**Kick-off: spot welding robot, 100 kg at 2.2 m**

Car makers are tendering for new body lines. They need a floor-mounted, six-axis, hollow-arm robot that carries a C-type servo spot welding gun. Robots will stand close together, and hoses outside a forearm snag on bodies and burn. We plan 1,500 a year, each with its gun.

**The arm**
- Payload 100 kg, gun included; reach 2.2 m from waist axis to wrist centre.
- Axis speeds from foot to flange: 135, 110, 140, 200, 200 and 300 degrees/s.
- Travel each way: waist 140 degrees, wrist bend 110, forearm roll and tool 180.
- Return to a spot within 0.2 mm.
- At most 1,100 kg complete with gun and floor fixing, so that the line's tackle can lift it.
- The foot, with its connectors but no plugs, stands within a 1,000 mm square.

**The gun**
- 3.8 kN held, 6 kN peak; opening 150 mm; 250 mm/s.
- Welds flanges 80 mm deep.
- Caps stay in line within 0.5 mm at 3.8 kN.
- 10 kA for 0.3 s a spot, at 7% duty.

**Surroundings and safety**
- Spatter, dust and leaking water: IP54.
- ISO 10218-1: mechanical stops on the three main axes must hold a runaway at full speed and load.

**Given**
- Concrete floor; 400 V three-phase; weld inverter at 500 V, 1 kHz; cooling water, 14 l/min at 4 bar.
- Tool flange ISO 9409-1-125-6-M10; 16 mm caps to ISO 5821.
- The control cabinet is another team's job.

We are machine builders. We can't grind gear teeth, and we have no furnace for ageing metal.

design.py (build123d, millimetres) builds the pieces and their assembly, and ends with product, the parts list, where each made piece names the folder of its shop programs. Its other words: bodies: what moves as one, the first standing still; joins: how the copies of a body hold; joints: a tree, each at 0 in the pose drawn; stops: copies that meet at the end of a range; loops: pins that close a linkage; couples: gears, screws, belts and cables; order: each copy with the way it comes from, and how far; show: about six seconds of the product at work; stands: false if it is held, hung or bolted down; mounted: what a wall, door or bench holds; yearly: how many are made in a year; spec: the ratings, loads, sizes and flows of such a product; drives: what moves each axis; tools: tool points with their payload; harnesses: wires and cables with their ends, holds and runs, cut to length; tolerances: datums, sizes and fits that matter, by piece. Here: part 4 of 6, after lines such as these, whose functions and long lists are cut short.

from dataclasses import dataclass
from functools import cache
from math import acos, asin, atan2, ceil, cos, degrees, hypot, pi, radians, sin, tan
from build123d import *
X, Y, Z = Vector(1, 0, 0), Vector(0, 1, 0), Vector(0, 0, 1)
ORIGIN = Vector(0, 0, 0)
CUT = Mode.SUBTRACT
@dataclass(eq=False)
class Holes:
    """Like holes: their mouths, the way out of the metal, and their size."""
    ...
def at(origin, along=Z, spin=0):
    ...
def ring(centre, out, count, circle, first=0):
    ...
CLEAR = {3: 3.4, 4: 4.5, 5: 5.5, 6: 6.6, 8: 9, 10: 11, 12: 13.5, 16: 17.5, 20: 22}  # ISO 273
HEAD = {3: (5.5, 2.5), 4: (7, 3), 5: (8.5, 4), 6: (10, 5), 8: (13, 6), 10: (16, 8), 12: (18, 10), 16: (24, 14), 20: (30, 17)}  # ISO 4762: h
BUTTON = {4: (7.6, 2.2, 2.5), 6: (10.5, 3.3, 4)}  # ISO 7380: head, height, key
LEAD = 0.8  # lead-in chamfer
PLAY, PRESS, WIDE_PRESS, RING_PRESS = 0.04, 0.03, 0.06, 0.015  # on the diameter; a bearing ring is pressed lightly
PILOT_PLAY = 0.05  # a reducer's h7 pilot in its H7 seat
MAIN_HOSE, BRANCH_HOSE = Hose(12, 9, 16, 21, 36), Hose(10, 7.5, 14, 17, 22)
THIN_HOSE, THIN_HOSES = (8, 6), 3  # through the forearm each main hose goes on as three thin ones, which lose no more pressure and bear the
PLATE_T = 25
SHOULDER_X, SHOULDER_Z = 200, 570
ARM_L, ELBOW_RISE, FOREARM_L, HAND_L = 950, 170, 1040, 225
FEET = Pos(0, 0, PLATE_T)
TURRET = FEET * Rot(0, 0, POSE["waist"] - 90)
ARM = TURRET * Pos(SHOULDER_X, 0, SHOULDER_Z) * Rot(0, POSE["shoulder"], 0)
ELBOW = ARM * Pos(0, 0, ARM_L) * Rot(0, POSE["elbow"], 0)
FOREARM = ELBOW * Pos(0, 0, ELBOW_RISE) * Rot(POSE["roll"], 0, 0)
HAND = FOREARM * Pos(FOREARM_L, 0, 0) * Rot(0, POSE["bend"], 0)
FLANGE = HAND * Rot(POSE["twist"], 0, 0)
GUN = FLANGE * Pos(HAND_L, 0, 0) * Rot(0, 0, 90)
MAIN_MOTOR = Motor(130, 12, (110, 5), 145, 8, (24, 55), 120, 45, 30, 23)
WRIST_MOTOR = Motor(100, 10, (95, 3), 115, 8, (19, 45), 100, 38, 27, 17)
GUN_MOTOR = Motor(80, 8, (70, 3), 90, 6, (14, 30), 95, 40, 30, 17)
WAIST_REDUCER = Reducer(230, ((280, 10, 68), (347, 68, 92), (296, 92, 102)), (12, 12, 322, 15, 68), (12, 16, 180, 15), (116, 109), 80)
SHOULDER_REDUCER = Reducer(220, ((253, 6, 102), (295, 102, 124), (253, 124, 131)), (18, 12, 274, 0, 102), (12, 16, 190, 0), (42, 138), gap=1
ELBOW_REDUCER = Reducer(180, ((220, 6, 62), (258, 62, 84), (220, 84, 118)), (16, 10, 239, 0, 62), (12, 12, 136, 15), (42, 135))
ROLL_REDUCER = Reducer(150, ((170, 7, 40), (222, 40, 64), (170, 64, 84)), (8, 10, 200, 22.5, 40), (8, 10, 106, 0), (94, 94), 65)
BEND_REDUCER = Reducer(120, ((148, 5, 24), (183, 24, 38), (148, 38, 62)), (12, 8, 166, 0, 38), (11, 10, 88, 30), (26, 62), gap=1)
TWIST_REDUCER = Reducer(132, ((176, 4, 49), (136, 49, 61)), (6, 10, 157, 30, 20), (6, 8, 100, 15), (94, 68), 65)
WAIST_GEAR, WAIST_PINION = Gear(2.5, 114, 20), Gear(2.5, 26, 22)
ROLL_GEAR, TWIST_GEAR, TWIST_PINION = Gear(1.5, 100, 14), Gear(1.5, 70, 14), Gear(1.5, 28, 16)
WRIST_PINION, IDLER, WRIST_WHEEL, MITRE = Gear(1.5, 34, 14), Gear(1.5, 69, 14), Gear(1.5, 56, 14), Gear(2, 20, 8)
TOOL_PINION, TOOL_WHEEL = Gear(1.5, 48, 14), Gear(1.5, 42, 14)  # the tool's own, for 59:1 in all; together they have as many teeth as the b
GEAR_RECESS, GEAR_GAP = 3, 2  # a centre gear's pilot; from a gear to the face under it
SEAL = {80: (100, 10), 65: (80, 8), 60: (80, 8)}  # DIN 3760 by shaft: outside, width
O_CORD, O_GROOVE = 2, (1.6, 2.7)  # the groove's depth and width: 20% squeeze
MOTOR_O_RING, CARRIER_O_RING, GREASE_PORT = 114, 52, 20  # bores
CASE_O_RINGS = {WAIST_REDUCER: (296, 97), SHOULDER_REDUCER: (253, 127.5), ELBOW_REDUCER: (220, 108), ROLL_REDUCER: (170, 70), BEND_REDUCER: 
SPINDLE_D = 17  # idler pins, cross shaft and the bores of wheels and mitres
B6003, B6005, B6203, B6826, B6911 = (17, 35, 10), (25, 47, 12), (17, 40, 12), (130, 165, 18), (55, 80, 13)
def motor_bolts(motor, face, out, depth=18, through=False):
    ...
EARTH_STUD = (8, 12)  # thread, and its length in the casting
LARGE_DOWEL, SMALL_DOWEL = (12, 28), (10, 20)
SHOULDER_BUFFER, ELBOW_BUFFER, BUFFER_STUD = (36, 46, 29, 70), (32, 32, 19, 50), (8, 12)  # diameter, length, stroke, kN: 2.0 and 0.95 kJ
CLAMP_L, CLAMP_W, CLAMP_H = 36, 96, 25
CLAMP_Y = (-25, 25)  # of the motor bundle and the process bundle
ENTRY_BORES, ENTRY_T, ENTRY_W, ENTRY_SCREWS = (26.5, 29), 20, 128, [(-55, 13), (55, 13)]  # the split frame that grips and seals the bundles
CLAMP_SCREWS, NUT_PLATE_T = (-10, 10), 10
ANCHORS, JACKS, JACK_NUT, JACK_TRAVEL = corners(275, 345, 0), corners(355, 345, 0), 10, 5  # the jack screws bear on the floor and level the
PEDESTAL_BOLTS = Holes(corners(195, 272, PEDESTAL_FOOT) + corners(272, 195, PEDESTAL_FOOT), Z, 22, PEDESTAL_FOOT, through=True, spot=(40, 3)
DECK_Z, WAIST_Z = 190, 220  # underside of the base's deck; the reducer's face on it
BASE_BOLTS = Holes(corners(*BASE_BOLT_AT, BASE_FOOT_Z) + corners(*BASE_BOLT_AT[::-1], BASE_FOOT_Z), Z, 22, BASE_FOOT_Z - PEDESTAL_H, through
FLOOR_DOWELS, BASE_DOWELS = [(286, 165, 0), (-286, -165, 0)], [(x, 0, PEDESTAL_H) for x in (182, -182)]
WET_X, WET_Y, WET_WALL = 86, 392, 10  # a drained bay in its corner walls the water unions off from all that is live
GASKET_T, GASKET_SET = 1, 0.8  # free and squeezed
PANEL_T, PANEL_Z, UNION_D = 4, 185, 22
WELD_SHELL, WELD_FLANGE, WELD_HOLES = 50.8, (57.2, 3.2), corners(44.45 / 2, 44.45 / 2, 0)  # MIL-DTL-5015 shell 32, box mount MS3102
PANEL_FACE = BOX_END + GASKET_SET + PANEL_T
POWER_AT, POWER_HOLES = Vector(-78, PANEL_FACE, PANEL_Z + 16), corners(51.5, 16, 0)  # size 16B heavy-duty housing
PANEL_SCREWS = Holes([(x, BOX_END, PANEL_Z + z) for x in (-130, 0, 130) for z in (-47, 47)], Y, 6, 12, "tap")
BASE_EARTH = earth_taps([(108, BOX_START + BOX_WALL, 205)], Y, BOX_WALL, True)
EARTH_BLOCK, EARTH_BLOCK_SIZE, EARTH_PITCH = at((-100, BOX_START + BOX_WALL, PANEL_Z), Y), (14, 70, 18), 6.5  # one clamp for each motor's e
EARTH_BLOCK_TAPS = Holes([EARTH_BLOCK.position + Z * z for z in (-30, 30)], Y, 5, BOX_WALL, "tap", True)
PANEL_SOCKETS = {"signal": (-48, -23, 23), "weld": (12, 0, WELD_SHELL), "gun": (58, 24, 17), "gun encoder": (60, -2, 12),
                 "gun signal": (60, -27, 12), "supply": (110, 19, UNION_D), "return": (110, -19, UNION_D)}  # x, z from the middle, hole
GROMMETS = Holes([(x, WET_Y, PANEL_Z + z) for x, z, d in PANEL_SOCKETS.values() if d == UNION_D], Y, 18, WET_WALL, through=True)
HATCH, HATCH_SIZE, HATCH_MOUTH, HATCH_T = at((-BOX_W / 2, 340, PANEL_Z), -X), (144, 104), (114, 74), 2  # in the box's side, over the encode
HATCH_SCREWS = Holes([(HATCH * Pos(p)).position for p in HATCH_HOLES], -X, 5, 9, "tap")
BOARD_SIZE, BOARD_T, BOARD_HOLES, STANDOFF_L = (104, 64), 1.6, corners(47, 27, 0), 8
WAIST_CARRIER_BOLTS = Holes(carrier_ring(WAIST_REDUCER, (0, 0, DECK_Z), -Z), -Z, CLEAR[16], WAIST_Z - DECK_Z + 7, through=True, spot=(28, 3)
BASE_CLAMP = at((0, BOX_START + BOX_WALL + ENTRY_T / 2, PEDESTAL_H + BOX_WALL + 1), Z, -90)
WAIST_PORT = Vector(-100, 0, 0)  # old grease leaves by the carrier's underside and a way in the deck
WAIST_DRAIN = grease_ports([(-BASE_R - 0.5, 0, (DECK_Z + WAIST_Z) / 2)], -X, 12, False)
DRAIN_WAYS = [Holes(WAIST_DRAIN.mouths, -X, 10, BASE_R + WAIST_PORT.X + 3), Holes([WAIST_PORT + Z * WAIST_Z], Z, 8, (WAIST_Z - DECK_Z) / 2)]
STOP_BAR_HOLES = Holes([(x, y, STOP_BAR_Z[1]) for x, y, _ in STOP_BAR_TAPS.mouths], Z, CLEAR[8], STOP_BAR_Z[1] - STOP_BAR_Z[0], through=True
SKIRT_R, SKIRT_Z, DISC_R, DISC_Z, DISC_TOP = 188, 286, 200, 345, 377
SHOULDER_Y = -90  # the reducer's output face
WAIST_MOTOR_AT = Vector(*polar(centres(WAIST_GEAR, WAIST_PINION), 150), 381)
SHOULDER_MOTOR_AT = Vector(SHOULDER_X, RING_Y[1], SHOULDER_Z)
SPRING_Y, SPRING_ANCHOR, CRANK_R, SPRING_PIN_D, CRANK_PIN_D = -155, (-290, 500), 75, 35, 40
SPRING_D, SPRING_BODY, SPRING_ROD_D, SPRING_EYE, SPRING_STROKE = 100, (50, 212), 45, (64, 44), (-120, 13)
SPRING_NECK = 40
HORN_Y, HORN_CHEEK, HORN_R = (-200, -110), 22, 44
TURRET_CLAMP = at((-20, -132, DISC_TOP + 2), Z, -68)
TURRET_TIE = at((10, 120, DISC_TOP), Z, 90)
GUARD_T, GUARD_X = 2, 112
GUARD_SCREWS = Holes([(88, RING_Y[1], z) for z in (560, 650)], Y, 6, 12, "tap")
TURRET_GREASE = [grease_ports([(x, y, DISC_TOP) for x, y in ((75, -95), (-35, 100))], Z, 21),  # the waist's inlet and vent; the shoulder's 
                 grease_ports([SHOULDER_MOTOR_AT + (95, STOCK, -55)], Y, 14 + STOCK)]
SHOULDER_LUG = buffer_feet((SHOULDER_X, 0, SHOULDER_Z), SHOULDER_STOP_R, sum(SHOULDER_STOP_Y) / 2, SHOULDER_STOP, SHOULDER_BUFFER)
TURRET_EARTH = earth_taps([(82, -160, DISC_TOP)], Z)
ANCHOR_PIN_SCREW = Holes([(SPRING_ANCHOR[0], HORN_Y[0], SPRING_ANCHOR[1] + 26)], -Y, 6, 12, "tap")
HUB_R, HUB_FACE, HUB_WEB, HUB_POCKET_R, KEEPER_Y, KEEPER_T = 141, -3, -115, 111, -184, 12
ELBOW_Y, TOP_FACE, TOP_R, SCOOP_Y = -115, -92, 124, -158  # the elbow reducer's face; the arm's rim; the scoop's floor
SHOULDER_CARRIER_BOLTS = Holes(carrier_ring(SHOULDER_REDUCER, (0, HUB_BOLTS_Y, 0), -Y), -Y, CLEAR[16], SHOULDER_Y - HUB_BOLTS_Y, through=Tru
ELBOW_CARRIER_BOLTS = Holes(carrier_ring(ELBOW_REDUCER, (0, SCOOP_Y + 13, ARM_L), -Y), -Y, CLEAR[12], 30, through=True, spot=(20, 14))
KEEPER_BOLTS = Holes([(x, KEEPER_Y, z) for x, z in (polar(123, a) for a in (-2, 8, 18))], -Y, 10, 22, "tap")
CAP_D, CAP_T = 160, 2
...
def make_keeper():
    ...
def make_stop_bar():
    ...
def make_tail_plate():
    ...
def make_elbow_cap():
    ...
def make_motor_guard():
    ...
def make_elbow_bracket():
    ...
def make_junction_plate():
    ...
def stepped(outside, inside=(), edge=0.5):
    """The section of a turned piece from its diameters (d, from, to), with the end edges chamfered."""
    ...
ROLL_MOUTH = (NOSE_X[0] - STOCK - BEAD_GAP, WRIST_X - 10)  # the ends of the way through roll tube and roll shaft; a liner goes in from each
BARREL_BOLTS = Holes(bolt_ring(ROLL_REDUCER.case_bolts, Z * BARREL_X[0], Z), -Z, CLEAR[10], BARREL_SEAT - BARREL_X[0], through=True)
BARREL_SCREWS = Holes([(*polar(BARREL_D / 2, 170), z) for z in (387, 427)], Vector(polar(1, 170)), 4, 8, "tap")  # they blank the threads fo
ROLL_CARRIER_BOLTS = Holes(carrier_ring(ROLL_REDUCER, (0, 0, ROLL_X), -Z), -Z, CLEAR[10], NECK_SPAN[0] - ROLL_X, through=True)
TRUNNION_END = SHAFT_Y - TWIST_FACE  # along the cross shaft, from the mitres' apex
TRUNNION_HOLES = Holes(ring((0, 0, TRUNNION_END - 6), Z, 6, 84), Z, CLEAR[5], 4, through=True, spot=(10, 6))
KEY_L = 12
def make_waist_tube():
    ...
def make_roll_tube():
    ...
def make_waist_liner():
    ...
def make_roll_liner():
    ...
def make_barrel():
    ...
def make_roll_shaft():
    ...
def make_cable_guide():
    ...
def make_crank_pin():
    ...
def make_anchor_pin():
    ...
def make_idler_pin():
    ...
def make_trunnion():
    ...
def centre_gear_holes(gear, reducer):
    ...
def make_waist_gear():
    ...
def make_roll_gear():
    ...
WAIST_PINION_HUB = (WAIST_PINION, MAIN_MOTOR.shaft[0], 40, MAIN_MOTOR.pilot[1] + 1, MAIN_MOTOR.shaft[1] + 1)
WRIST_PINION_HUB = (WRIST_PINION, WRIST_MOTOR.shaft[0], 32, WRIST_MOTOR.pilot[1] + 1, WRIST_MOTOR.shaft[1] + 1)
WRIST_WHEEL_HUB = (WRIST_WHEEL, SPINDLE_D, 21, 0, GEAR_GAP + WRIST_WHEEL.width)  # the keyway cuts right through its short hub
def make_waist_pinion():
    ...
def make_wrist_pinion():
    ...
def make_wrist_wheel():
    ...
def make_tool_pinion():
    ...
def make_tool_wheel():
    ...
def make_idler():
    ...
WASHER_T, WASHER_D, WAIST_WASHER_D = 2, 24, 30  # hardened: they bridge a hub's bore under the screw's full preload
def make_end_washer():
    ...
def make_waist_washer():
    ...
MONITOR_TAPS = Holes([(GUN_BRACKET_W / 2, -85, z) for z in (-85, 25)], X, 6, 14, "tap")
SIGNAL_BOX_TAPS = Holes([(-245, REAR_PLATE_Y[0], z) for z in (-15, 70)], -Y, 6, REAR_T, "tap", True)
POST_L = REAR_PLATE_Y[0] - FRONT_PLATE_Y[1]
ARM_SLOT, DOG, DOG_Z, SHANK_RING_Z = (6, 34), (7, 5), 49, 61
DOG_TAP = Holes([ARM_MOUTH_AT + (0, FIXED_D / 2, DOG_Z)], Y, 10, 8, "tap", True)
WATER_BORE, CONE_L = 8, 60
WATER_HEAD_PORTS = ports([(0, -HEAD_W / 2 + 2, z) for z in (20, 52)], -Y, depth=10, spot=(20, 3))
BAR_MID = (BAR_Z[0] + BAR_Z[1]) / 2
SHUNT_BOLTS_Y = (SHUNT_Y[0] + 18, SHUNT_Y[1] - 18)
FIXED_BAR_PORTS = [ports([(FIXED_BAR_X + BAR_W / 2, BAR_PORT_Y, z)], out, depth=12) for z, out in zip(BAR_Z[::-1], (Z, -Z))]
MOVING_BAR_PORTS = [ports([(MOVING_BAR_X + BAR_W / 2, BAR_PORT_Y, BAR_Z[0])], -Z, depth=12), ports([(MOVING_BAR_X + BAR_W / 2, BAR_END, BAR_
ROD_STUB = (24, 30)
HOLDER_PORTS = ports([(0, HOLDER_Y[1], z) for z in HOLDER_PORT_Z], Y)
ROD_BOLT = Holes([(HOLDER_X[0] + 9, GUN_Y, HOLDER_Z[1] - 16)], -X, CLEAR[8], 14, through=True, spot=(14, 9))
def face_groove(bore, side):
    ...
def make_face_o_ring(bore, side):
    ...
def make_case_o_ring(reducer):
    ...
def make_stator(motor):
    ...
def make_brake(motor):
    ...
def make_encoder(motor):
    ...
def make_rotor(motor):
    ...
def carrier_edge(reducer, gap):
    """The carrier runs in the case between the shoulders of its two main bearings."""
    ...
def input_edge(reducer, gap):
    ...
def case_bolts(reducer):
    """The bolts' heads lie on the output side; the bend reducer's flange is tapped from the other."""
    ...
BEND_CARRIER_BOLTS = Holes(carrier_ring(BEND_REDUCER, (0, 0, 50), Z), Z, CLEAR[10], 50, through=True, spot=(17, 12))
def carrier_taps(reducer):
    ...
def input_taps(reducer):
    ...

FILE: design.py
def make_reducer_case(reducer):
    with BuildPart() as case:
        turn(stepped([(d - PILOT_PLAY, *ends) for d, *ends in reducer.case], edge=LEAD)[:-2] + carrier_edge(reducer, 0.05)[::-1] + [(reducer.carrier / 2 + 0.05, reducer.case[0][1])])
        machine(case_bolts(reducer))
        if reducer in CASE_O_RINGS:
            (pilot, z), (depth, width) = CASE_O_RINGS[reducer], O_GROOVE
            turn(sleeve(pilot - 2 * depth, pilot, z - width / 2, z + width / 2), mode=CUT)
    return case.part


def make_reducer_carrier(reducer):
    r, bore = reducer.carrier / 2 - PLAY / 2, reducer.tube / 2
    inner, nose = input_edge(reducer, 0.05), reducer.case[0][1]
    pilot = (reducer.carrier - PILOT_PLAY) / 2
    end = [(pilot - 0.5, 0), (pilot, 0.5), (pilot, nose), (r, nose)] if reducer in (WAIST_REDUCER, SHOULDER_REDUCER, ELBOW_REDUCER) else [(r - 0.5, 0), (r, 0.5)]
    with BuildPart() as carrier:
        turn([(bore, 0), *end, *carrier_edge(reducer, -PLAY / 2), (inner[-1][0], reducer.length), *inner[::-1], (bore, inner[0][1])])
        machine(BEND_CARRIER_BOLTS if reducer is BEND_REDUCER else carrier_taps(reducer))
        if reducer in (SHOULDER_REDUCER, ELBOW_REDUCER):  # filled through the plugs in the lower arm
            rod(GREASE_PORT, ORIGIN, Z, inner[0][1], CUT)
            face_groove(CARRIER_O_RING, 1)
        if reducer is WAIST_REDUCER:
            rod(DRAIN_WAYS[1].d, WAIST_PORT, Z, reducer.length, CUT)
        if reducer is BEND_REDUCER:
            rod(GREASE_PORT / 2, ORIGIN, Z, inner[0][1], CUT)
            machine(BEND_DOWEL_HOLE)
    return carrier.part


def make_reducer_input(reducer):
    (d, end), bore, edge = reducer.input, reducer.tube and reducer.tube / 2 + 2.5, input_edge(reducer, 0)
    with BuildPart() as shaft:
        turn([(bore, edge[0][1]), *edge, (d / 2, end), (bore, end)])
        if reducer is BEND_REDUCER:
            rod(SPINDLE_D, (0, 0, end), Z, 15.5)
            fitted_key(SPINDLE_D, end + 2, end + 14)
        if reducer.tube or reducer is BEND_REDUCER:
            machine(input_taps(reducer))
        else:
            rod(MAIN_MOTOR.shaft[0] + PLAY / 2, (0, 0, end), -Z, 48, CUT)
            keyway(MAIN_MOTOR.shaft[0], end - 48, end)
    return shaft.part


def make_mitre_gear():
    """A stock straight mitre gear: the cones' apex is the origin."""
    cone, back = MITRE.module * MITRE.teeth / 2 / sin(radians(45)), MITRE.teeth / cos(radians(45))
    root, *curve = flank(MITRE.module, back)
    side = [(r - cone, r * sin(radians(a))) for r, a in [(root[0] - 1, root[1]), *curve]]
    heel = Plane((Z + X).normalized() * cone, x_dir=X - Z, z_dir=X + Z) * outline(side + [(h, -w) for h, w in side[::-1]])
    toe = 1 - MITRE.width / cone
    tooth = lofted([heel.face(), heel.face().transform_geometry(Matrix([[toe, 0, 0, 0], [0, toe, 0, 0], [0, 0, toe, 0]]))])
    foot = (Z + X).normalized() * cone + (X - Z).normalized() * (root[0] - cone)
    bore = SPINDLE_D / 2 + PLAY / 4
    with BuildPart() as gear:
        turn([(bore, MITRE_FRONT), (foot.X * MITRE_FRONT / foot.Z, MITRE_FRONT), (foot.X + 0.1, foot.Z + 0.1), (14, foot.Z + 5), (14, MITRE_BACK), (bore, MITRE_BACK)])
        with PolarLocations(0, MITRE.teeth):
            add(tooth)
        keyway(SPINDLE_D, MITRE_FRONT, MITRE_BACK)
    return gear.part


def make_key():
    with BuildPart() as key:
        fitted_key(SPINDLE_D, 0, KEY_L)
    return key.part


def race(size):
    return size[0] + 0.32 * (size[1] - size[0])


def make_inner_ring(size):
    return turned(sleeve(size[0], race(size), 0, size[2]))


def make_outer_ring(size):
    r, lip, rim, width = race(size) / 2 + 0.05, size[1] / 2 - 2.5, size[1] / 2, size[2]
    return turned([(r, 0.3), (lip, 0.3), (lip, 0), (rim, 0), (rim, width), (lip, width), (lip, width - 0.3), (r, width - 0.3)])


def with_balls(ring_piece, size, mode):
    """The row of balls, as a ring in its raceway"""
    with BuildPart() as piece:
        add(ring_piece)
        with Locations((0, 0, size[2] / 2)):
            Torus(race(size) / 2, size[2] / 4 + 0.05 * (mode == CUT), mode=mode)
    return piece.part


def make_seal(shaft):
    (d, width), r = SEAL[shaft], shaft / 2
    return turned([(r + 1, 0), (d / 2, 0), (d / 2, width), (d / 2 - 2, width), (d / 2 - 2, 2), (r + 3, 2), (r + 2, width - 1), (r, width - 1), (r, width - 3)])


SPRING_TIP = Plane(TURRET).to_local_coords((ARM * Pos(CRANK_R, SPRING_Y, 0)).position)
SPRING_FOOT = Vector(SPRING_ANCHOR[0], SPRING_Y, SPRING_ANCHOR[1])
SPRING_L = (SPRING_TIP - SPRING_FOOT).length
SPRING = TURRET * Location(Plane(SPRING_FOOT, x_dir=SPRING_TIP - SPRING_FOOT, z_dir=Y))
PISTON = (SPRING_BODY[0] + 6 - SPRING_STROKE[0], 10, 88)  # its place as drawn, thickness, diameter


def spring_eye(x, pin):
    d, width = SPRING_EYE
    rod(d, (x, 0, -width / 2), Z, width)
    rod(pin, (x, 0, -width / 2), Z, width + EYE_RING[1], CUT)


def make_gas_cylinder():
    with BuildPart() as cylinder:
        turn([(0, 0), (SPRING_NECK / 2, 0), (SPRING_NECK / 2, SPRING_BODY[0]), (SPRING_D / 2, SPRING_BODY[0], 6), (SPRING_D / 2, SPRING_BODY[1], 4), (0, SPRING_BODY[1])], ORIGIN, X)
        spring_eye(0, SPRING_PIN_D)
        rod(PISTON[2] + 0.1, (PISTON[0] + SPRING_STROKE[0], 0, 0), X, SPRING_STROKE[1] - SPRING_STROKE[0] + PISTON[1], CUT)
        rod(SPRING_ROD_D + 0.1, (PISTON[0], 0, 0), X, 100, CUT)
    return cylinder.part


def make_gas_rod():
    with BuildPart() as piston:
        rod(PISTON[2], (PISTON[0], 0, 0), X, PISTON[1])
        rod(SPRING_ROD_D, (PISTON[0], 0, 0), X, SPRING_L - PISTON[0] - SPRING_BODY[0])
        rod(SPRING_NECK, (SPRING_L, 0, 0), -X, SPRING_BODY[0])
        rod(EYE_RING[0], (SPRING_L, 0, 0), Z, SPRING_EYE[1] / 2 + EYE_RING[1])
        spring_eye(SPRING_L, CRANK_PIN_D)
    return piston.part


NUT_FLOOR = ACTUATOR_Z + 50
NUT = (NUT_FLOOR + OVERTRAVEL, 50, 46)  # the ball nut as new caps touch: its foot, length and square
PULLEY_Z, PULLEY_D = (GEAR_CASE_Z[0] + 10, GEAR_CASE_Z[0] + 32), GUN_Y - GUN_MOTOR_AT.Y - 0.5
ACTUATOR_TAPS = motor_bolts(GUN_MOTOR, GUN_MOTOR_AT, -Z, 9, True)
ROD_TAP = Holes([(-ROD_STUB[0] / 2, GUN_Y, ROD_BOLT.mouths[0][2])], -X, 8, ROD_STUB[0], "tap", True)


def make_actuator_housing():
    half, lid, gear_case = ACTUATOR_W / 2, GEAR_CASE_Z[1] - 6, oblong((-48, 48), (GUN_MOTOR_AT.Y - 48, GUN_Y + 48), 6)
    with BuildPart() as housing:
        slab(oblong((-half, half), (GUN_Y - 40, GUN_Y + 40), 10), "z", ACTUATOR_Z, GEAR_CASE_Z[0])
        slab(oblong((-half, half), (FRONT_PLATE_Y[1], REAR_PLATE_Y[0]), 2), "z", ACTUATOR_Z, 86)
        add(soft_slab(gear_case, "z", GEAR_CASE_Z[0], lid, 1.5))
        add(soft_slab(gear_case, "z", lid, GEAR_CASE_Z[1], 1.5))
        for x in (-36, 36):
            add(at((x, GUN_MOTOR_AT.Y - 48, lid - 8), -Y) * button_screw(4, 4))
        slab(oblong((-NUT[2] / 2 - 0.05, NUT[2] / 2 + 0.05), (GUN_Y - NUT[2] / 2 - 0.05, GUN_Y + NUT[2] / 2 + 0.05)), "z", NUT_FLOOR, NUT[0] + NUT[1] + GUN_STROKE, CUT)
        rod(ROD_D + 0.1, (0, GUN_Y, ACTUATOR_Z), Z, 60, CUT)
        rod(20.1, (0, GUN_Y, NUT[0]), Z, PULLEY_Z[0] - NUT[0], CUT)
        for y in (GUN_Y, GUN_MOTOR_AT.Y):
            rod(PULLEY_D + 2, (0, y, PULLEY_Z[0] - 0.05), Z, PULLEY_Z[1] - PULLEY_Z[0] + 0.1, CUT)
        rod(GUN_MOTOR.pilot[0], GUN_MOTOR_AT, Z, 10, CUT)
        machine(ACTUATOR_TAPS, Holes([(x, FRONT_PLATE_Y[1], z) for x, z in TIE_BOLTS[4:]], -Y, CLEAR[8], POST_L, through=True))
    return housing.part


def make_actuator_screw():
    with BuildPart() as screw:
        rod(20, (0, GUN_Y, NUT_FLOOR), Z, PULLEY_Z[0] - NUT_FLOOR)
        rod(PULLEY_D, (0, GUN_Y, PULLEY_Z[0]), Z, PULLEY_Z[1] - PULLEY_Z[0])
    return screw.part


def make_actuator_input():
    start, end = (z - GEAR_CASE_Z[0] for z in PULLEY_Z)
    with BuildPart() as wheel:
        turn(sleeve(GUN_MOTOR.shaft[0] + PLAY / 2, PULLEY_D, start, end))
        keyway(GUN_MOTOR.shaft[0], start, end)
    return wheel.part


def make_actuator_rod():
    with BuildPart() as ram:
        slab(oblong((-NUT[2] / 2, NUT[2] / 2), (GUN_Y - NUT[2] / 2, GUN_Y + NUT[2] / 2), 3), "z", NUT[0], NUT[0] + NUT[1])
        rod(ROD_D, (0, GUN_Y, HOLDER_Z[1]), Z, NUT[0] - HOLDER_Z[1])
        rod(ROD_STUB[0] - PLAY, (0, GUN_Y, HOLDER_Z[1]), -Z, ROD_STUB[1])
        rod(20.1, (0, GUN_Y, NUT[0] + NUT[1]), -Z, NUT[1] + GUN_STROKE + OVERTRAVEL + 5, CUT)
        machine(ROD_TAP)
    return ram.part


TRANSFORMER_TAPS = Holes([(x, y, TRANSFORMER_Z[0]) for x, y in TERMINAL_BOLTS + BAR_BOLTS], -Z, 8, 16, "tap")
TRANSFORMER_SOCKETS = {"weld": (Vector(-172, -135, 215), Y, WELD_SHELL), "thermostat": (Vector(-217, -232, 215), -X, 12)}


def make_transformer():
    top = TRANSFORMER_Z[1]
    with BuildPart() as unit:
        slab(oblong(TRANSFORMER_X, (FRONT_PLATE_Y[1], REAR_PLATE_Y[0]), 3), "z", TRANSFORMER_Z[0] + 3, top)
        for pad in (TERMINAL_BOLTS, BAR_BOLTS):
            slab(oblong((pad[0][0] - 11, pad[0][0] + 11), (pad[1][1] - 9, pad[0][1] + 9)), "z", TRANSFORMER_Z[0], TRANSFORMER_Z[0] + 3)
        machine(TRANSFORMER_TAPS, TRANSFORMER_PORTS, Holes([(x, FRONT_PLATE_Y[1], z) for x, z in TIE_BOLTS[:4]], -Y, CLEAR[8], POST_L, through=True))
    return unit.part


def make_transformer_hood():
    top = TRANSFORMER_Z[1]
    with BuildPart() as hood:
        add(soft_slab(outline([(-205, top, 6), (-58, top, 6), (-66, top + 40, 25), (-135, top + 66, 40), (-205, top + 58, 25)]), "y", -245, -150, 4))
        rod(46, (-172, -245, top + 29), -Y, 10)
        for mouth, out, d in TRANSFORMER_SOCKETS.values():
            rod(d, mouth, -out, 16)
    return hood.part


SIGNAL_BOX_SOCKETS = {"in": (Vector(-287, -170, 62), -X), "thermostat": (Vector(-232, -190, 150), Z), "monitor": (Vector(-232, -150, 150), Z)}
SIGNAL_BOX_BOLTS = Holes([Vector(p) - Y * 8 for p in SIGNAL_BOX_TAPS.mouths], -Y, CLEAR[6], 8, through=True, spot=(12, 90))
MONITOR_SOCKET = Vector(110, -46, 20)
MONITOR_BOLTS = Holes([Vector(p) + X * 8 for p in MONITOR_TAPS.mouths], X, CLEAR[6], 8, through=True, spot=(12, 90))


def make_signal_box():
    with BuildPart() as box:
        add(soft_slab(outline([(-260, -48, 5), (-217, -48, 5), (-217, 138, 5), (-247, 138, 5), (-247, 92, 5), (-275, 92, 8), (-275, 30, 5), (-260, 22, 5)]), "y", REAR_PLATE_Y[0], -220, 3))
        for mouth, out in SIGNAL_BOX_SOCKETS.values():
            rod(12, mouth, -out, 14)
        machine(SIGNAL_BOX_BOLTS)
    return box.part


def make_weld_monitor():
    with BuildPart() as box:
        add(soft_slab(oblong((GUN_BRACKET_W / 2, 178), (-115, 40), 5), "y", REAR_PLATE_Y[1] + 4, -58, 3))
        rod(12, MONITOR_SOCKET, -Y, 14)
        machine(MONITOR_BOLTS)
    return box.part


SHUNT_X = (FIXED_BAR_X - SHUNT_T, MOVING_BAR_X - SHUNT_T)


def make_shunt_lug():
    """An end of the shunt, where its foils are press-welded solid."""
    with BuildPart() as lug:
        slab(oblong((0, SHUNT_T), SHUNT_Y, 2), "z", *BAR_Z)
        machine(Holes([(0, y, BAR_MID) for y in SHUNT_BOLTS_Y], -X, CLEAR[8], SHUNT_T, through=True))
    return lug.part


def make_electrode_cap():
    d, length, mouth, depth = CAP_SIZE
    return turned([(mouth / 2, 0), (d / 2, 0), (d / 2, length, 5), (0, length), (0, depth + 1), (mouth / 2 - depth / 20, depth)])


MANIFOLD_PORTS = [ports([MANIFOLD_AT + (x, -27, MANIFOLD[2] / 2) for x in GALLERIES], Z, MAIN_HOSE), ports([MANIFOLD_AT + (x, -MANIFOLD[1], 0) for x in GALLERIES], -Y),
                  *(ports([MANIFOLD_AT + (x, -y, out.Z * MANIFOLD[2] / 2) for x in GALLERIES], out) for y, out in ((27, -Z), (72, Z)))]
MANIFOLD_HOLES = [Holes(MANIFOLD_PORTS[1].mouths, -Y, 11, MANIFOLD[1] - 24), *MANIFOLD_PORTS, Holes([MANIFOLD_AT + X * x for x in GALLERIES], Y, 6, 12, "tap")]


def make_manifold():
    x, y, z = MANIFOLD_AT
    return plate(oblong((x - MANIFOLD[0] / 2, x + MANIFOLD[0] / 2), (y - MANIFOLD[1], y)), "z", z - MANIFOLD[2] / 2, z + MANIFOLD[2] / 2, *MANIFOLD_HOLES)


def make_fitting(hose):
    with BuildPart() as fitting:
        slab(hexagon(hose.flats), "z", 0, 8)
        turn(stepped([(hose.thread, -7, 0), (hose.flats - 0.5, 0, hose.length - 3), (hose.d + 4, hose.length - 3, hose.length)]))
        rod(min(hose.bore, WATER_BORE), (0, 0, -7), Z, hose.length + 7, CUT)
    return fitting.part


def make_distributor(stem, flats):
    """A threaded stem (diameter, length) that feeds the push-in sockets of the thin hoses."""
    d, length = stem
    with BuildPart() as distributor:
        slab(hexagon(flats), "z", 0, 8)
        turn(stepped([(d, -length, 8), (29, 8, MAIN_HOSE.length - 3)]))
        rod(WATER_BORE, (0, 0, -length), Z, length + 11, CUT)
        rod(23, (0, 0, 11), Z, 5, CUT)
        for p in ring(Z * MAIN_HOSE.length, Z, THIN_HOSES, 15):
            rod(THIN_HOSE[0] + 4, p, -Z, 3)
            rod(THIN_HOSE[1], p, -Z, MAIN_HOSE.length - 16, CUT)
    return distributor.part


ELBOW_MOUTH = Vector(0, -26, 18)


def make_elbow_fitting(hose):
    with BuildPart() as fitting:
        slab(hexagon(hose.flats), "z", 0, 8)
        turn(stepped([(hose.thread, -7, 0), (hose.flats - 0.5, 0, ELBOW_MOUTH.Z + 10)]))
        rod(hose.flats - 1, ELBOW_MOUTH, Y, -ELBOW_MOUTH.Y)
        rod(hose.bore, ELBOW_MOUTH, Y, -ELBOW_MOUTH.Y, CUT)
        rod(hose.bore + 1, (0, 0, -7), Z, ELBOW_MOUTH.Z + 12, CUT)
    return fitting.part


def make_dog_screw():
    with BuildPart() as screw:
        turn(stepped([(DOG[0] - 0.1, -DOG[1], 0), (DOG_TAP.d, 0, 11)]))
        slab(hexagon(5), "z", 6, 11, CUT)
    return screw.part


SOCKET_OUT, SOCKET_IN = 18, 20  # how far a bulkhead socket stands out on each side of the face under its collar


def make_socket(d):
    return turned(stepped([(d, -SOCKET_IN, 0), (d + 6, 0, 4), (d, 4, SOCKET_OUT)], [(WATER_BORE, -SOCKET_IN, SOCKET_OUT)] if d == UNION_D else (), 0.1))


def make_weld_socket():
    width, thickness = WELD_FLANGE
    with BuildPart() as socket:
        slab(pierced(square(width, 4), [(x, y, 4.4) for x, y, _ in WELD_HOLES]), "z", 0, thickness)
        turn(stepped([(WELD_SHELL, -SOCKET_IN, SOCKET_OUT)]))
    return socket.part


def make_lock_nut(d):
    return plate(pierced(hexagon(d + 5), [(0, 0, d)]), "z", 0, 4)


def make_power_socket():
    with BuildPart() as housing:
        slab(pierced(oblong((-56.5, 56.5), (-21.5, 21.5), 4), [(x, y, CLEAR[4]) for x, y, _ in POWER_HOLES]), "z", 0, 4)
        slab(oblong((-46.5, 46.5), (-21.5, 21.5), 5), "z", 4, 28)
        slab(oblong((-40.5, 40.5), (-17, 17), 2), "z", 0, -12)
    return housing.part


def make_lamp():
    return turned([(0, -14), (LAMP_THREAD / 2, -14), (LAMP_THREAD / 2, 0), (34, 0), (34, 12), (31, 12), (29, 52, 16), (0, 52)])


def make_clamp_half(bores):
    with BuildPart() as half:
        slab(oblong((-CLAMP_L / 2, CLAMP_L / 2), (-CLAMP_W / 2, CLAMP_W / 2), 4), "z", 0, CLAMP_H)
        for y, d in zip(CLAMP_Y, bores):
            rod(d, (-CLAMP_L, y, CLAMP_H), X, 2 * CLAMP_L, CUT)
        for x in CLAMP_SCREWS:
            rod(CLEAR[6], (x, 0, 0), Z, CLAMP_H, CUT)
    return half.part


def make_nut_plate():
    return plate(pierced(oblong((-CLAMP_L / 2, CLAMP_L / 2), (-30, 30), 3), [(x, 0, 6) for x in CLAMP_SCREWS]), "z", 0, -NUT_PLATE_T)


TIE_H = 10


def make_tie_mount():
    with BuildPart() as mount:
        slab(oblong((-8, 20), (-8, 8), 2), "z", 0, TIE_H)
        slab(oblong((8, 17), (4, 7)), "y", -8, 8, CUT)
        machine(Holes([(0, 0, 4)], Z, CLEAR[5], 4, through=True, spot=(10, TIE_H)))
    return mount.part


def make_buffer(size):
    """A steel tube between two discs, with a bead where it starts to fold."""
    (d, length), r, height = BUFFER_STUD, size[0] / 2, size[1]
    return turned([(0, -length), (d / 2, -length), (d / 2, 0), (r, 0), (r, height - 10), (r - 1, height - 8), (r, height - 6), (r, height, 2), (3, height), (3, height - 3),
                   (r - 2.5, height - 3), (r - 2.5, 3), (0, 3)])


def make_entry_half():
    with BuildPart() as half:
        slab(pierced(oblong((-ENTRY_W / 2, ENTRY_W / 2), (0, CLAMP_H)), [(y, CLAMP_H, d) for y, d in zip(CLAMP_Y, ENTRY_BORES)] + [(*p, CLEAR[5]) for p in ENTRY_SCREWS]),
             "x", -ENTRY_T / 2, ENTRY_T / 2)
    return half.part


def make_grommet():
    return turned(stepped([(GROMMETS.d + 2, -WET_WALL - 2, -WET_WALL), (GROMMETS.d, -WET_WALL, 0), (24, 0, 2)], [(MAIN_HOSE.d + 0.5, -WET_WALL - 2, 2)]))


def make_dowel(size):
    return turned(stepped([(size[0], 0, size[1])]))


@cache
def cap_screw(d, length):
    head, key = HEAD[d]
    with BuildPart() as screw:
        turn([(0, -length), (d / 2 - 0.5, -length), (d / 2, 0.5 - length), (d / 2, 0), (head / 2, 0), (head / 2, 0.9 * d), (head / 2 - 0.1 * d, d), (0, d)])
        slab(hexagon(key), "z", 0.45 * d, d, CUT)
    return screw.part


@cache
def button_screw(d, length):
    head, height, key = BUTTON[d]
    with BuildPart() as screw:
        turn([(0, -length), (d / 2 - 0.5, -length), (d / 2, 0.5 - length), (d / 2, 0), (head / 2, 0), (head / 2, height, 0.85 * height), (0, height)])
        slab(hexagon(key), "z", 0.35 * height, height, CUT)
    return screw.part


def make_eye_bolt():
    """DIN 580 M8."""
    with BuildPart() as bolt:
        turn(stepped([(8, -13, 0), (20, 0, 6)]))
        with Locations((0, 0, 18.5)):
            Torus(14, 4, rotation=(0, 90, 0))
    return bolt.part


def make_grease_plug():
    with BuildPart() as plug:
        turn(stepped([(12, -9, 1)]))
        slab(hexagon(6), "z", -4, 1, CUT)
    return plug.part


def make_earth_stud():
    d, length = EARTH_STUD
    with BuildPart() as stud:
        turn(stepped([(d, -length, 22)]))
        for start in (0, 8, 15):
            slab(hexagon(13), "z", start, start + 5)
    return stud.part


def make_earth_block():
    width, length, height = EARTH_BLOCK_SIZE
    with BuildPart() as block:
        slab(pierced(oblong((-width / 2, width / 2), (-length / 2, length / 2), 2), [(0, p.Z - PANEL_Z, CLEAR[5]) for p in EARTH_BLOCK_TAPS.mouths]), "z", 0, 3)
        slab(oblong((-width / 2, width / 2), (-24, 24), 1), "z", 3, height)
        machine(Holes([(0, k * EARTH_PITCH, height) for k in range(-3, 4)], Z, 4.5, 1))
    return block.part


def make_floor_anchor():
    """Drawn down to the floor."""
    with BuildPart() as anchor:
        turn(stepped([(20, -PLATE_T, 0), (37, 0, 3), (20, 3, 22)]))
        slab(hexagon(30), "z", 3, 18)
    return anchor.part


# ---------------------------------------------------------------- places
def spun(place, angle):
    return place * Rot(0, 0, angle)


def bearing_to(place, other):
    way = Plane(place).to_local_coords(other.position)
    return degrees(atan2(way.Y, way.X))


def meshed(place, gear, mate_place, mate):
    """The place, turned so that the gear's teeth stand in the gaps of its mate."""
    same = round(Plane(place).z_dir.dot(Plane(mate_place).z_dir))
    return spun(place, bearing_to(place, mate_place) + (180 + same * bearing_to(mate_place, place) * mate.teeth) / gear.teeth)


def gear_train(wheel, pins, motor, wheel_gear, pinion):
    """The places of the motor's rotor and of the idlers, worked back from the wheel."""
    train, mate = [], (wheel, wheel_gear)
    for pin in reversed(pins):
        train.insert(0, meshed(pin, IDLER, *mate))
        mate = (train[0], IDLER)
    return meshed(motor, pinion, *mate), train


def heads(frame, holes, lift=0):
    return [frame * at(Vector(mouth) + holes.out * lift, holes.out) for mouth in holes.mouths]


def backs(frame, holes):
    """Places for screws that go through these holes from the far side."""
    return [frame * at(Vector(mouth) - holes.out * holes.depth, -holes.out) for mouth in holes.mouths]


def up(place, z):
    return place * Pos(0, 0, z)


FLIP = Rot(0, 180, 0)

REDUCERS = {"Waist": (WAIST_REDUCER, TURRET * at((0, 0, WAIST_Z)), FEET * at((0, 0, WAIST_Z))),  # sizes, the case's place, the carrier's
            "Shoulder": (SHOULDER_REDUCER, TURRET * at((SHOULDER_X, SHOULDER_Y, SHOULDER_Z), Y), ARM * at((0, SHOULDER_Y, 0), Y)),
            "Elbow": (ELBOW_REDUCER, ELBOW * at((0, ELBOW_Y, 0), Y), ARM * at((0, ELBOW_Y, ARM_L), Y)),
            "Roll": (ROLL_REDUCER, ELBOW * at((ROLL_X, 0, ELBOW_RISE), -X), FOREARM * at((ROLL_X, 0, 0), -X)),
            "Bend": (BEND_REDUCER, FOREARM * at((FOREARM_L, BEND_Y, 0), Y), HAND * at((0, BEND_Y, 0), Y)),
            "Twist": (TWIST_REDUCER, HAND * at((TWIST_X, 0, 0), -X), FLANGE * at((TWIST_X, 0, 0), -X))}
CASE = {name: case for name, (_, case, _) in REDUCERS.items()}
CARRIER = {name: carrier for name, (_, _, carrier) in REDUCERS.items()}
MAIN_MOTORS = [TURRET * at(WAIST_MOTOR_AT, -Z, 180), TURRET * at(SHOULDER_MOTOR_AT, -Y, 180), ELBOW * at(ELBOW_MOTOR_AT, -Y, 90)]
WRIST_MOTORS = [ELBOW * at(ROLL_MOTOR_AT, X, -90), FOREARM * at(BEND_MOTOR_AT, Y, -90), FOREARM * at(TWIST_MOTOR_AT, -Y, 90)]
GUN_MOTOR_PLACE = GUN * at(GUN_MOTOR_AT, Z, 180)
PINION_SHAFT_PLACE, CROSS_SHAFT_PLACE = HAND * at((0, SHAFT_Y, 0), X), HAND * at((0, SHAFT_Y, 0), -Y, 180 / MITRE.teeth)
TRUNNION_PLACE = FOREARM * at((FOREARM_L, SHAFT_Y, 0), -Y)
WHEELS = [up(CASE["Bend"], BEND_REDUCER.input[1]), up(CROSS_SHAFT_PLACE, TRUNNION_END)]
IDLER_PINS = [FOREARM * at(p, Y) for p in BEND_IDLERS] + [FOREARM * at(p, -Y) for p in TWIST_IDLERS]
BEND_ROTOR, BEND_TRAIN = gear_train(WHEELS[0], IDLER_PINS[:3], WRIST_MOTORS[1], WRIST_WHEEL, WRIST_PINION)
TWIST_ROTOR, TWIST_TRAIN = gear_train(WHEELS[1], IDLER_PINS[3:], WRIST_MOTORS[2], TOOL_WHEEL, TOOL_PINION)
WRIST_ROTORS = [WRIST_MOTORS[0], BEND_ROTOR, TWIST_ROTOR]
INPUT = CASE | {"Waist": meshed(CASE["Waist"], WAIST_GEAR, MAIN_MOTORS[0], WAIST_PINION), "Roll": meshed(CASE["Roll"], ROLL_GEAR, WRIST_MOTORS[0], WRIST_PINION),
                "Twist": meshed(CASE["Twist"], TWIST_GEAR, PINION_SHAFT_PLACE, TWIST_PINION), "Shoulder": spun(CASE["Shoulder"], 180), "Elbow": spun(CASE["Elbow"], -90)}
CENTRE_GEAR = {name: up(INPUT[name], REDUCERS[name][0].input[1] - GEAR_RECESS) for name in ("Waist", "Roll", "Twist")}
SHAFT_ENDS = [*(up(p, WRIST_PINION_HUB[4]) for p in WRIST_ROTORS), *(up(p, WRIST_WHEEL_HUB[4]) for p in WHEELS),
              *(up(p, MITRE_FRONT) * FLIP for p in (CROSS_SHAFT_PLACE, PINION_SHAFT_PLACE)), *(up(p, 4 + B6203[2]) for p in IDLER_PINS)]
WAIST_SHAFT_END = up(MAIN_MOTORS[0], WAIST_PINION_HUB[4])
CLAMPS = [FEET * BASE_CLAMP, TURRET * TURRET_CLAMP, ARM * LOWER_CLAMP, ELBOW * ELBOW_CLAMP, ELBOW * REAR_CLAMP, GUN * GUN_CLAMP, ARM * UPPER_CLAMP, FOREARM * WRIST_CLAMP]
TIES = [TURRET * TURRET_TIE, ELBOW * JUNCTION_TIE, GUN * GUN_TIE]
PANEL = {name: (d, FEET * at((x, PANEL_FACE, PANEL_Z + z), Y)) for name, (x, z, d) in PANEL_SOCKETS.items()}
JUNCTION = {name: (d, ELBOW * at((JUNCTION_X + JUNCTION_T, y, z), X)) for name, (y, z, d) in JUNCTION_SOCKETS.items()}
POWER_SOCKET = FEET * at(POWER_AT, Y)
BOARD = FEET * HATCH * at(Z * (GASKET_SET + HATCH_T - STANDOFF_L), -Z)
WATER_HEAD_PLACE = GUN * Pos(FIXED_X, GUN_Y, FIXED_TOP)
MAIN_FITTINGS = heads(GUN, MANIFOLD_PORTS[0])
FITTINGS = [place for like in [*MANIFOLD_PORTS[1:3], TRANSFORMER_PORTS, WATER_HEAD_PORTS, *FIXED_BAR_PORTS, *MOVING_BAR_PORTS, HOLDER_PORTS]
            for place in heads(WATER_HEAD_PLACE if like is WATER_HEAD_PORTS else GUN, like)]
ELBOW_FITTINGS = heads(GUN, MANIFOLD_PORTS[3])
GREASE_PLUGS = [place for frame, sets in ((TURRET, TURRET_GREASE), (ARM, ARM_GREASE), (ELBOW, ELBOW_GREASE), (HAND, HAND_GREASE),
                                          (FOREARM, [cover_ports(BEND_COVER_SCREWS), cover_ports(TWIST_COVER_SCREWS)]), (FEET, [WAIST_DRAIN]))
                for like in sets for place in heads(frame, like)]
SHOULDER_BUFFERS, ELBOW_BUFFERS = [TURRET * foot for foot in SHOULDER_LUG], [ARM * foot for foot in ELBOW_LUG]
EARTH_STUDS = [place for frame, taps in ((FEET, BASE_EARTH), (TURRET, TURRET_EARTH), (ARM, ARM_EARTH), (ELBOW, ELBOW_EARTH), (FOREARM, WRIST_EARTH)) for place in heads(frame, taps)]
BARREL_PLACE, ROLL_BEARING = ELBOW * at((0, 0, ELBOW_RISE), X), FOREARM * at((ROLL_BEARING_X, 0, 0), X)


def sockets(*lines):
    return [sheet[line][1] for sheet in (PANEL, JUNCTION) for line in lines if line in sheet]


def nuts(*lines):
    return [up(sheet[line][1], -t) * FLIP for sheet, t in ((PANEL, PANEL_T), (JUNCTION, JUNCTION_T)) for line in lines if line in sheet]


def halves(*clamps):
    return [half for k in clamps for half in (CLAMPS[k], up(CLAMPS[k], 2 * CLAMP_H) * FLIP)]


def each(piece, places):
    return [place * piece for place in places]


def dowels(size, places):
    return each(make_dowel(size), [up(place, -size[1] / 2) for place in places])


if __name__ == "__main__":
    assembly = Compound(children=[
        Location() * make_floor_plate(),  # Floor plate-1
        *each(make_floor_anchor(), [FEET * Pos(p) for p in ANCHORS]),  # Floor anchor
        *each(cap_screw(20, 40), [up(FEET * Pos(p), JACK_NUT + JACK_TRAVEL) for p in JACKS]),  # Jack screw
        *each(plate(pierced(hexagon(30), [(0, 0, 20)]), "z", 0, JACK_NUT), [FEET * Pos(p) for p in JACKS]),  # Jack nut
        FEET * make_pedestal(),  # Pedestal-1
        *each(turned(sleeve(21, 37, 0, 4)), heads(FEET, PEDESTAL_BOLTS)),  # Foot washer
        *each(cap_screw(20, 60), heads(FEET, PEDESTAL_BOLTS, 4)),  # Foot bolt
        FEET * make_base(),  # Base-1
        *each(cap_screw(20, 55), heads(FEET, BASE_BOLTS)),  # Base bolt
        *dowels(LARGE_DOWEL, [FEET * Pos(p) for p in FLOOR_DOWELS + BASE_DOWELS]),  # Foot dowel
        FEET * make_stop_bar(),  # Stop bar-1
        *each(cap_screw(8, 45), heads(FEET, STOP_BAR_HOLES)),  # Stop bar bolt
        *each(make_earth_stud(), EARTH_STUDS),  # Earth stud
        FEET * EARTH_BLOCK * make_earth_block(),  # Earth block-1
        *each(cap_screw(5, 12), heads(FEET, EARTH_BLOCK_TAPS, 3)),  # Earth block screw
        FEET * make_panel_gasket(),  # Panel gasket-1
        FEET * make_connector_panel(),  # Connector panel-1
        *each(cap_screw(6, 12), heads(FEET, PANEL_SCREWS, GASKET_SET + PANEL_T)),  # Panel screw
        POWER_SOCKET * make_power_socket(),  # Power socket-1
        *each(cap_screw(4, 8), heads(FEET, POWER_SCREWS, 4)),  # Socket screw
        *each(make_weld_socket(), sockets("weld")),  # Weld socket
        *each(cap_screw(4, 8), heads(FEET, PANEL_WELD_SCREWS, WELD_FLANGE[1]) + heads(ELBOW, JUNCTION_WELD_SCREWS, WELD_FLANGE[1])),  # Weld socket screw
        *each(make_socket(23), sockets("signal")),  # Encoder socket
        *each(make_lock_nut(23), nuts("signal")),  # Encoder socket nut
        *each(make_socket(17), sockets("gun")),  # Gun socket
        *each(make_lock_nut(17), nuts("gun")),  # Gun socket nut
        *each(make_socket(12), sockets("gun encoder")),  # Signal socket
        *each(make_lock_nut(12), nuts("gun encoder")),  # Signal socket nut
        *each(make_socket(12), sockets("gun signal")),  # Bus socket
        *each(make_lock_nut(12), nuts("gun signal")),  # Bus socket nut
        *each(make_socket(UNION_D), sockets("supply", "return")[:2]),  # Water union
        *each(make_distributor((UNION_D, SOCKET_IN), UNION_D + 5), sockets("supply", "return")[2:]),  # Water distributor
        *each(make_lock_nut(UNION_D), nuts("supply", "return")),  # Water union nut
        *each(make_grommet(), heads(FEET, GROMMETS)),  # Grommet
        FEET * HATCH * make_hatch_gasket(),  # Hatch gasket-1
        up(FEET * HATCH, GASKET_SET) * make_battery_hatch(),  # Battery hatch-1
        *each(cap_screw(5, 10), heads(FEET, HATCH_SCREWS, GASKET_SET + HATCH_T)),  # Hatch screw
        *each(turned(sleeve(3, 4.2, 0, STANDOFF_L)), [BOARD * Pos(x, y, -STANDOFF_L) for x, y, _ in BOARD_HOLES]),  # Standoff
        BOARD * make_encoder_board(),  # Encoder board-1
        *each(cap_screw(3, 6), [BOARD * Pos(x, y, BOARD_T) for x, y, _ in BOARD_HOLES]),  # Board screw

        TURRET * make_turret(),  # Turret-1
        CASE["Waist"] * make_reducer_case(WAIST_REDUCER),  # Waist reducer case-1
        CASE["Waist"] * make_case_o_ring(WAIST_REDUCER),  # Waist O-ring-1
        CARRIER["Waist"] * make_reducer_carrier(WAIST_REDUCER),  # Waist reducer carrier-1
        INPUT["Waist"] * make_reducer_input(WAIST_REDUCER),  # Waist reducer input-1
        *each(cap_screw(12, 45), heads(CASE["Waist"], case_bolts(WAIST_REDUCER))),  # Waist case bolt
        *each(cap_screw(16, 55), heads(FEET, WAIST_CARRIER_BOLTS)),  # Waist carrier bolt
        CARRIER["Waist"] * make_waist_tube(),  # Waist tube-1
        up(FEET, DISC_TOP + 2) * make_waist_liner(),  # Waist liner-1
        TURRET * at((0, 0, DISC_TOP - 11), -Z) * make_seal(80),  # Waist seal-1
        CENTRE_GEAR["Waist"] * make_waist_gear(),  # Waist gear-1
        *each(cap_screw(6, 30), heads(CENTRE_GEAR["Waist"], centre_gear_holes(WAIST_GEAR, WAIST_REDUCER))),  # Waist gear screw
        MAIN_MOTORS[0] * make_waist_pinion(),  # Waist pinion-1
        WAIST_SHAFT_END * make_waist_washer(),  # Waist washer-1
        *each(make_stator(MAIN_MOTOR), MAIN_MOTORS),  # Main motor stator
        *each(make_face_o_ring(MOTOR_O_RING, -1), MAIN_MOTORS),  # Motor O-ring
        *each(make_rotor(MAIN_MOTOR), MAIN_MOTORS),  # Main motor rotor
        *each(make_brake(MAIN_MOTOR), MAIN_MOTORS),  # Main motor brake
        *each(make_encoder(MAIN_MOTOR), MAIN_MOTORS),  # Main motor encoder
        *each(cap_screw(8, 25), [p for m in MAIN_MOTORS for p in heads(m, motor_bolts(MAIN_MOTOR, ORIGIN, -Z), MAIN_MOTOR.flange)]),  # Main motor bolt
        TURRET * make_motor_guard(),  # Motor guard-1
        *each(cap_screw(6, 12), heads(TURRET, GUARD_SCREWS, GUARD_T)),  # Guard screw

        CASE["Shoulder"] * make_reducer_case(SHOULDER_REDUCER),  # Shoulder reducer case-1
        CASE["Shoulder"] * make_case_o_ring(SHOULDER_REDUCER),  # Shoulder O-ring-1
        CARRIER["Shoulder"] * make_reducer_carrier(SHOULDER_REDUCER),  # Shoulder reducer carrier-1
        INPUT["Shoulder"] * make_reducer_input(SHOULDER_REDUCER),  # Shoulder reducer input-1
        *each(cap_screw(12, 40), heads(CASE["Shoulder"], case_bolts(SHOULDER_REDUCER))),  # Shoulder case bolt
        *each(cap_screw(16, 50), heads(ARM, SHOULDER_CARRIER_BOLTS)),  # Shoulder carrier bolt
        ARM * make_lower_arm(),  # Lower arm-1
        *each(make_face_o_ring(CARRIER_O_RING, 1), [CARRIER["Shoulder"], CARRIER["Elbow"]]),  # Carrier O-ring
        SPRING * make_gas_cylinder(),  # Gas spring cylinder-1
        SPRING * make_gas_rod(),  # Gas spring rod-1
        TURRET * at((SPRING_ANCHOR[0], HORN_Y[0], SPRING_ANCHOR[1]), -Y) * make_anchor_pin(),  # Anchor pin-1
        *each(cap_screw(6, 16), heads(TURRET, ANCHOR_PIN_SCREW, 6)),  # Anchor pin screw
        ARM * at((CRANK_R, 0, 0), -Y) * make_crank_pin(),  # Crank pin-1
        ARM * make_keeper(),  # Keeper-1
        *each(cap_screw(10, 30), heads(ARM, KEEPER_BOLTS, KEEPER_T)),  # Keeper bolt
        *each(make_buffer(SHOULDER_BUFFER), SHOULDER_BUFFERS),  # Shoulder buffer
        *each(make_buffer(ELBOW_BUFFER), ELBOW_BUFFERS),  # Elbow buffer
        ARM * at((0, SCOOP_Y, ARM_L), -Y) * make_elbow_cap(),  # Elbow cap-1
        *each(cap_screw(5, 10), heads(ARM, CAP_SCREWS, CAP_T)),  # Elbow cap screw

        ELBOW * make_elbow_housing(),  # Elbow housing-1
        CASE["Elbow"] * make_reducer_case(ELBOW_REDUCER),  # Elbow reducer case-1
        CASE["Elbow"] * make_case_o_ring(ELBOW_REDUCER),  # Elbow O-ring-1
        CARRIER["Elbow"] * make_reducer_carrier(ELBOW_REDUCER),  # Elbow reducer carrier-1
        INPUT["Elbow"] * make_reducer_input(ELBOW_REDUCER),  # Elbow reducer input-1
        *each(cap_screw(10, 40), heads(CASE["Elbow"], case_bolts(ELBOW_REDUCER))),  # Elbow case bolt
        *each(cap_screw(12, 50), heads(ARM, ELBOW_CARRIER_BOLTS)),  # Elbow carrier bolt
        ELBOW * make_elbow_bracket(),  # Elbow bracket-1
        ELBOW * make_junction_plate(),  # Junction plate-1
        *each(cap_screw(8, 16), heads(ELBOW, BRACKET_SCREWS, BRACKET_T) + heads(ELBOW, JUNCTION_SCREWS, JUNCTION_T)),  # Bracket screw
        CLAMPS[4] * make_tail_plate(),  # Tail plate-1
        *each(cap_screw(8, 25), heads(ELBOW, TAIL_TAPS, TAIL_T)),  # Tail bolt
        ELBOW * Pos(LAMP_AT) * make_lamp(),  # Lamp-1
        ELBOW * at(LAMP_AT - Z * BRACKET_T, -Z) * make_lock_nut(LAMP_THREAD),  # Lamp nut-1
        CASE["Roll"] * make_reducer_case(ROLL_REDUCER),  # Roll reducer case-1
        CASE["Roll"] * make_case_o_ring(ROLL_REDUCER),  # Roll O-ring-1
        CARRIER["Roll"] * make_reducer_carrier(ROLL_REDUCER),  # Roll reducer carrier-1
        INPUT["Roll"] * make_reducer_input(ROLL_REDUCER),  # Roll reducer input-1
        *each(cap_screw(10, 50), backs(BARREL_PLACE, BARREL_BOLTS)),  # Roll case bolt
        *each(cap_screw(10, 30), backs(FOREARM * at(ORIGIN, X), ROLL_CARRIER_BOLTS)),  # Roll carrier bolt
        CARRIER["Roll"] * make_roll_tube(),  # Roll tube-1
        *each(make_roll_liner(), [FOREARM * at(X * x, out) for x, out in zip(ROLL_MOUTH, (-X, X))]),  # Roll liner
        *each(make_seal(65), [ELBOW * at((210, 0, ELBOW_RISE), X), HAND * at((110, 0, 0), X)]),  # Tube seal
        CENTRE_GEAR["Roll"] * make_roll_gear(),  # Roll gear-1
        *each(cap_screw(5, 20), heads(CENTRE_GEAR["Roll"], centre_gear_holes(ROLL_GEAR, ROLL_REDUCER))),  # Roll gear screw
        *each(make_stator(WRIST_MOTOR), WRIST_MOTORS),  # Wrist motor stator
        *each(make_rotor(WRIST_MOTOR), WRIST_ROTORS),  # Wrist motor rotor
        *each(make_brake(WRIST_MOTOR), WRIST_MOTORS),  # Wrist motor brake
        *each(make_encoder(WRIST_MOTOR), WRIST_MOTORS),  # Wrist motor encoder
        *each(cap_screw(8, 25), [p for m in WRIST_MOTORS for p in heads(m, motor_bolts(WRIST_MOTOR, ORIGIN, -Z), WRIST_MOTOR.flange)]),  # Wrist motor bolt
        *each(make_wrist_pinion(), WRIST_ROTORS[:2]),  # Wrist pinion
        TWIST_ROTOR * make_tool_pinion(),  # Tool pinion-1
        *each(make_end_washer(), SHAFT_ENDS),  # End washer
        *each(button_screw(6, 12), [up(p, WASHER_T) for p in [*SHAFT_ENDS, WAIST_SHAFT_END]]),  # End screw

        BARREL_PLACE * make_barrel(),  # Barrel-1
        *each(button_screw(4, 6), heads(BARREL_PLACE, BARREL_SCREWS)),  # Barrel screw
        FOREARM * at(ORIGIN, X) * make_roll_shaft(),  # Roll shaft-1
        ROLL_BEARING * with_balls(make_inner_ring(B6826), B6826, Mode.ADD),  # Roll inner ring-1
        ROLL_BEARING * with_balls(make_outer_ring(B6826), B6826, CUT),  # Roll outer ring-1
        FOREARM * make_wrist_body(),  # Wrist body-1
        *each(cap_screw(8, 35), backs(FOREARM, WRIST_BOLTS)),  # Wrist bolt
        *dowels(WRIST_DOWEL, heads(FOREARM, WRIST_DOWEL_HOLE)),  # Wrist dowel
        FOREARM * at((WRIST_END, 0, 0), X) * make_cable_guide(),  # Cable guide-1
        *each(make_idler_pin(), IDLER_PINS),  # Idler pin
        *each(make_inner_ring(B6203), [up(p, 4) for p in IDLER_PINS]),  # Idler inner ring
        *each(make_outer_ring(B6203), [up(p, 4) for p in IDLER_PINS]),  # Idler outer ring
        *each(make_idler(), BEND_TRAIN + TWIST_TRAIN),  # Idler
        WHEELS[0] * make_wrist_wheel(),  # Wrist wheel-1
        WHEELS[1] * make_tool_wheel(),  # Tool wheel-1
        FOREARM * make_bend_cover(),  # Bend cover-1
        FOREARM * make_twist_cover(),  # Twist cover-1
        *each(cap_screw(5, 35), heads(FOREARM, BEND_COVER_SCREWS, COVER_GRIP) + heads(FOREARM, TWIST_COVER_SCREWS, COVER_GRIP)),  # Cover screw
        CASE["Bend"] * make_reducer_case(BEND_REDUCER),  # Bend reducer case-1
        CASE["Bend"] * make_case_o_ring(BEND_REDUCER),  # Bend O-ring-1
        CARRIER["Bend"] * make_reducer_carrier(BEND_REDUCER),  # Bend reducer carrier-1
        INPUT["Bend"] * make_reducer_input(BEND_REDUCER),  # Bend reducer input-1
        *each(cap_screw(8, 25), heads(FOREARM, BEND_CASE_BOLTS)),  # Bend case bolt
        *each(cap_screw(10, 65), heads(CARRIER["Bend"], BEND_CARRIER_BOLTS)),  # Bend carrier bolt
        *dowels(BEND_DOWEL, heads(CARRIER["Bend"], BEND_DOWEL_HOLE)),  # Bend dowel
        TRUNNION_PLACE * make_trunnion(),  # Trunnion-1
        *each(cap_screw(5, 16), heads(TRUNNION_PLACE, TRUNNION_HOLES)),  # Trunnion screw
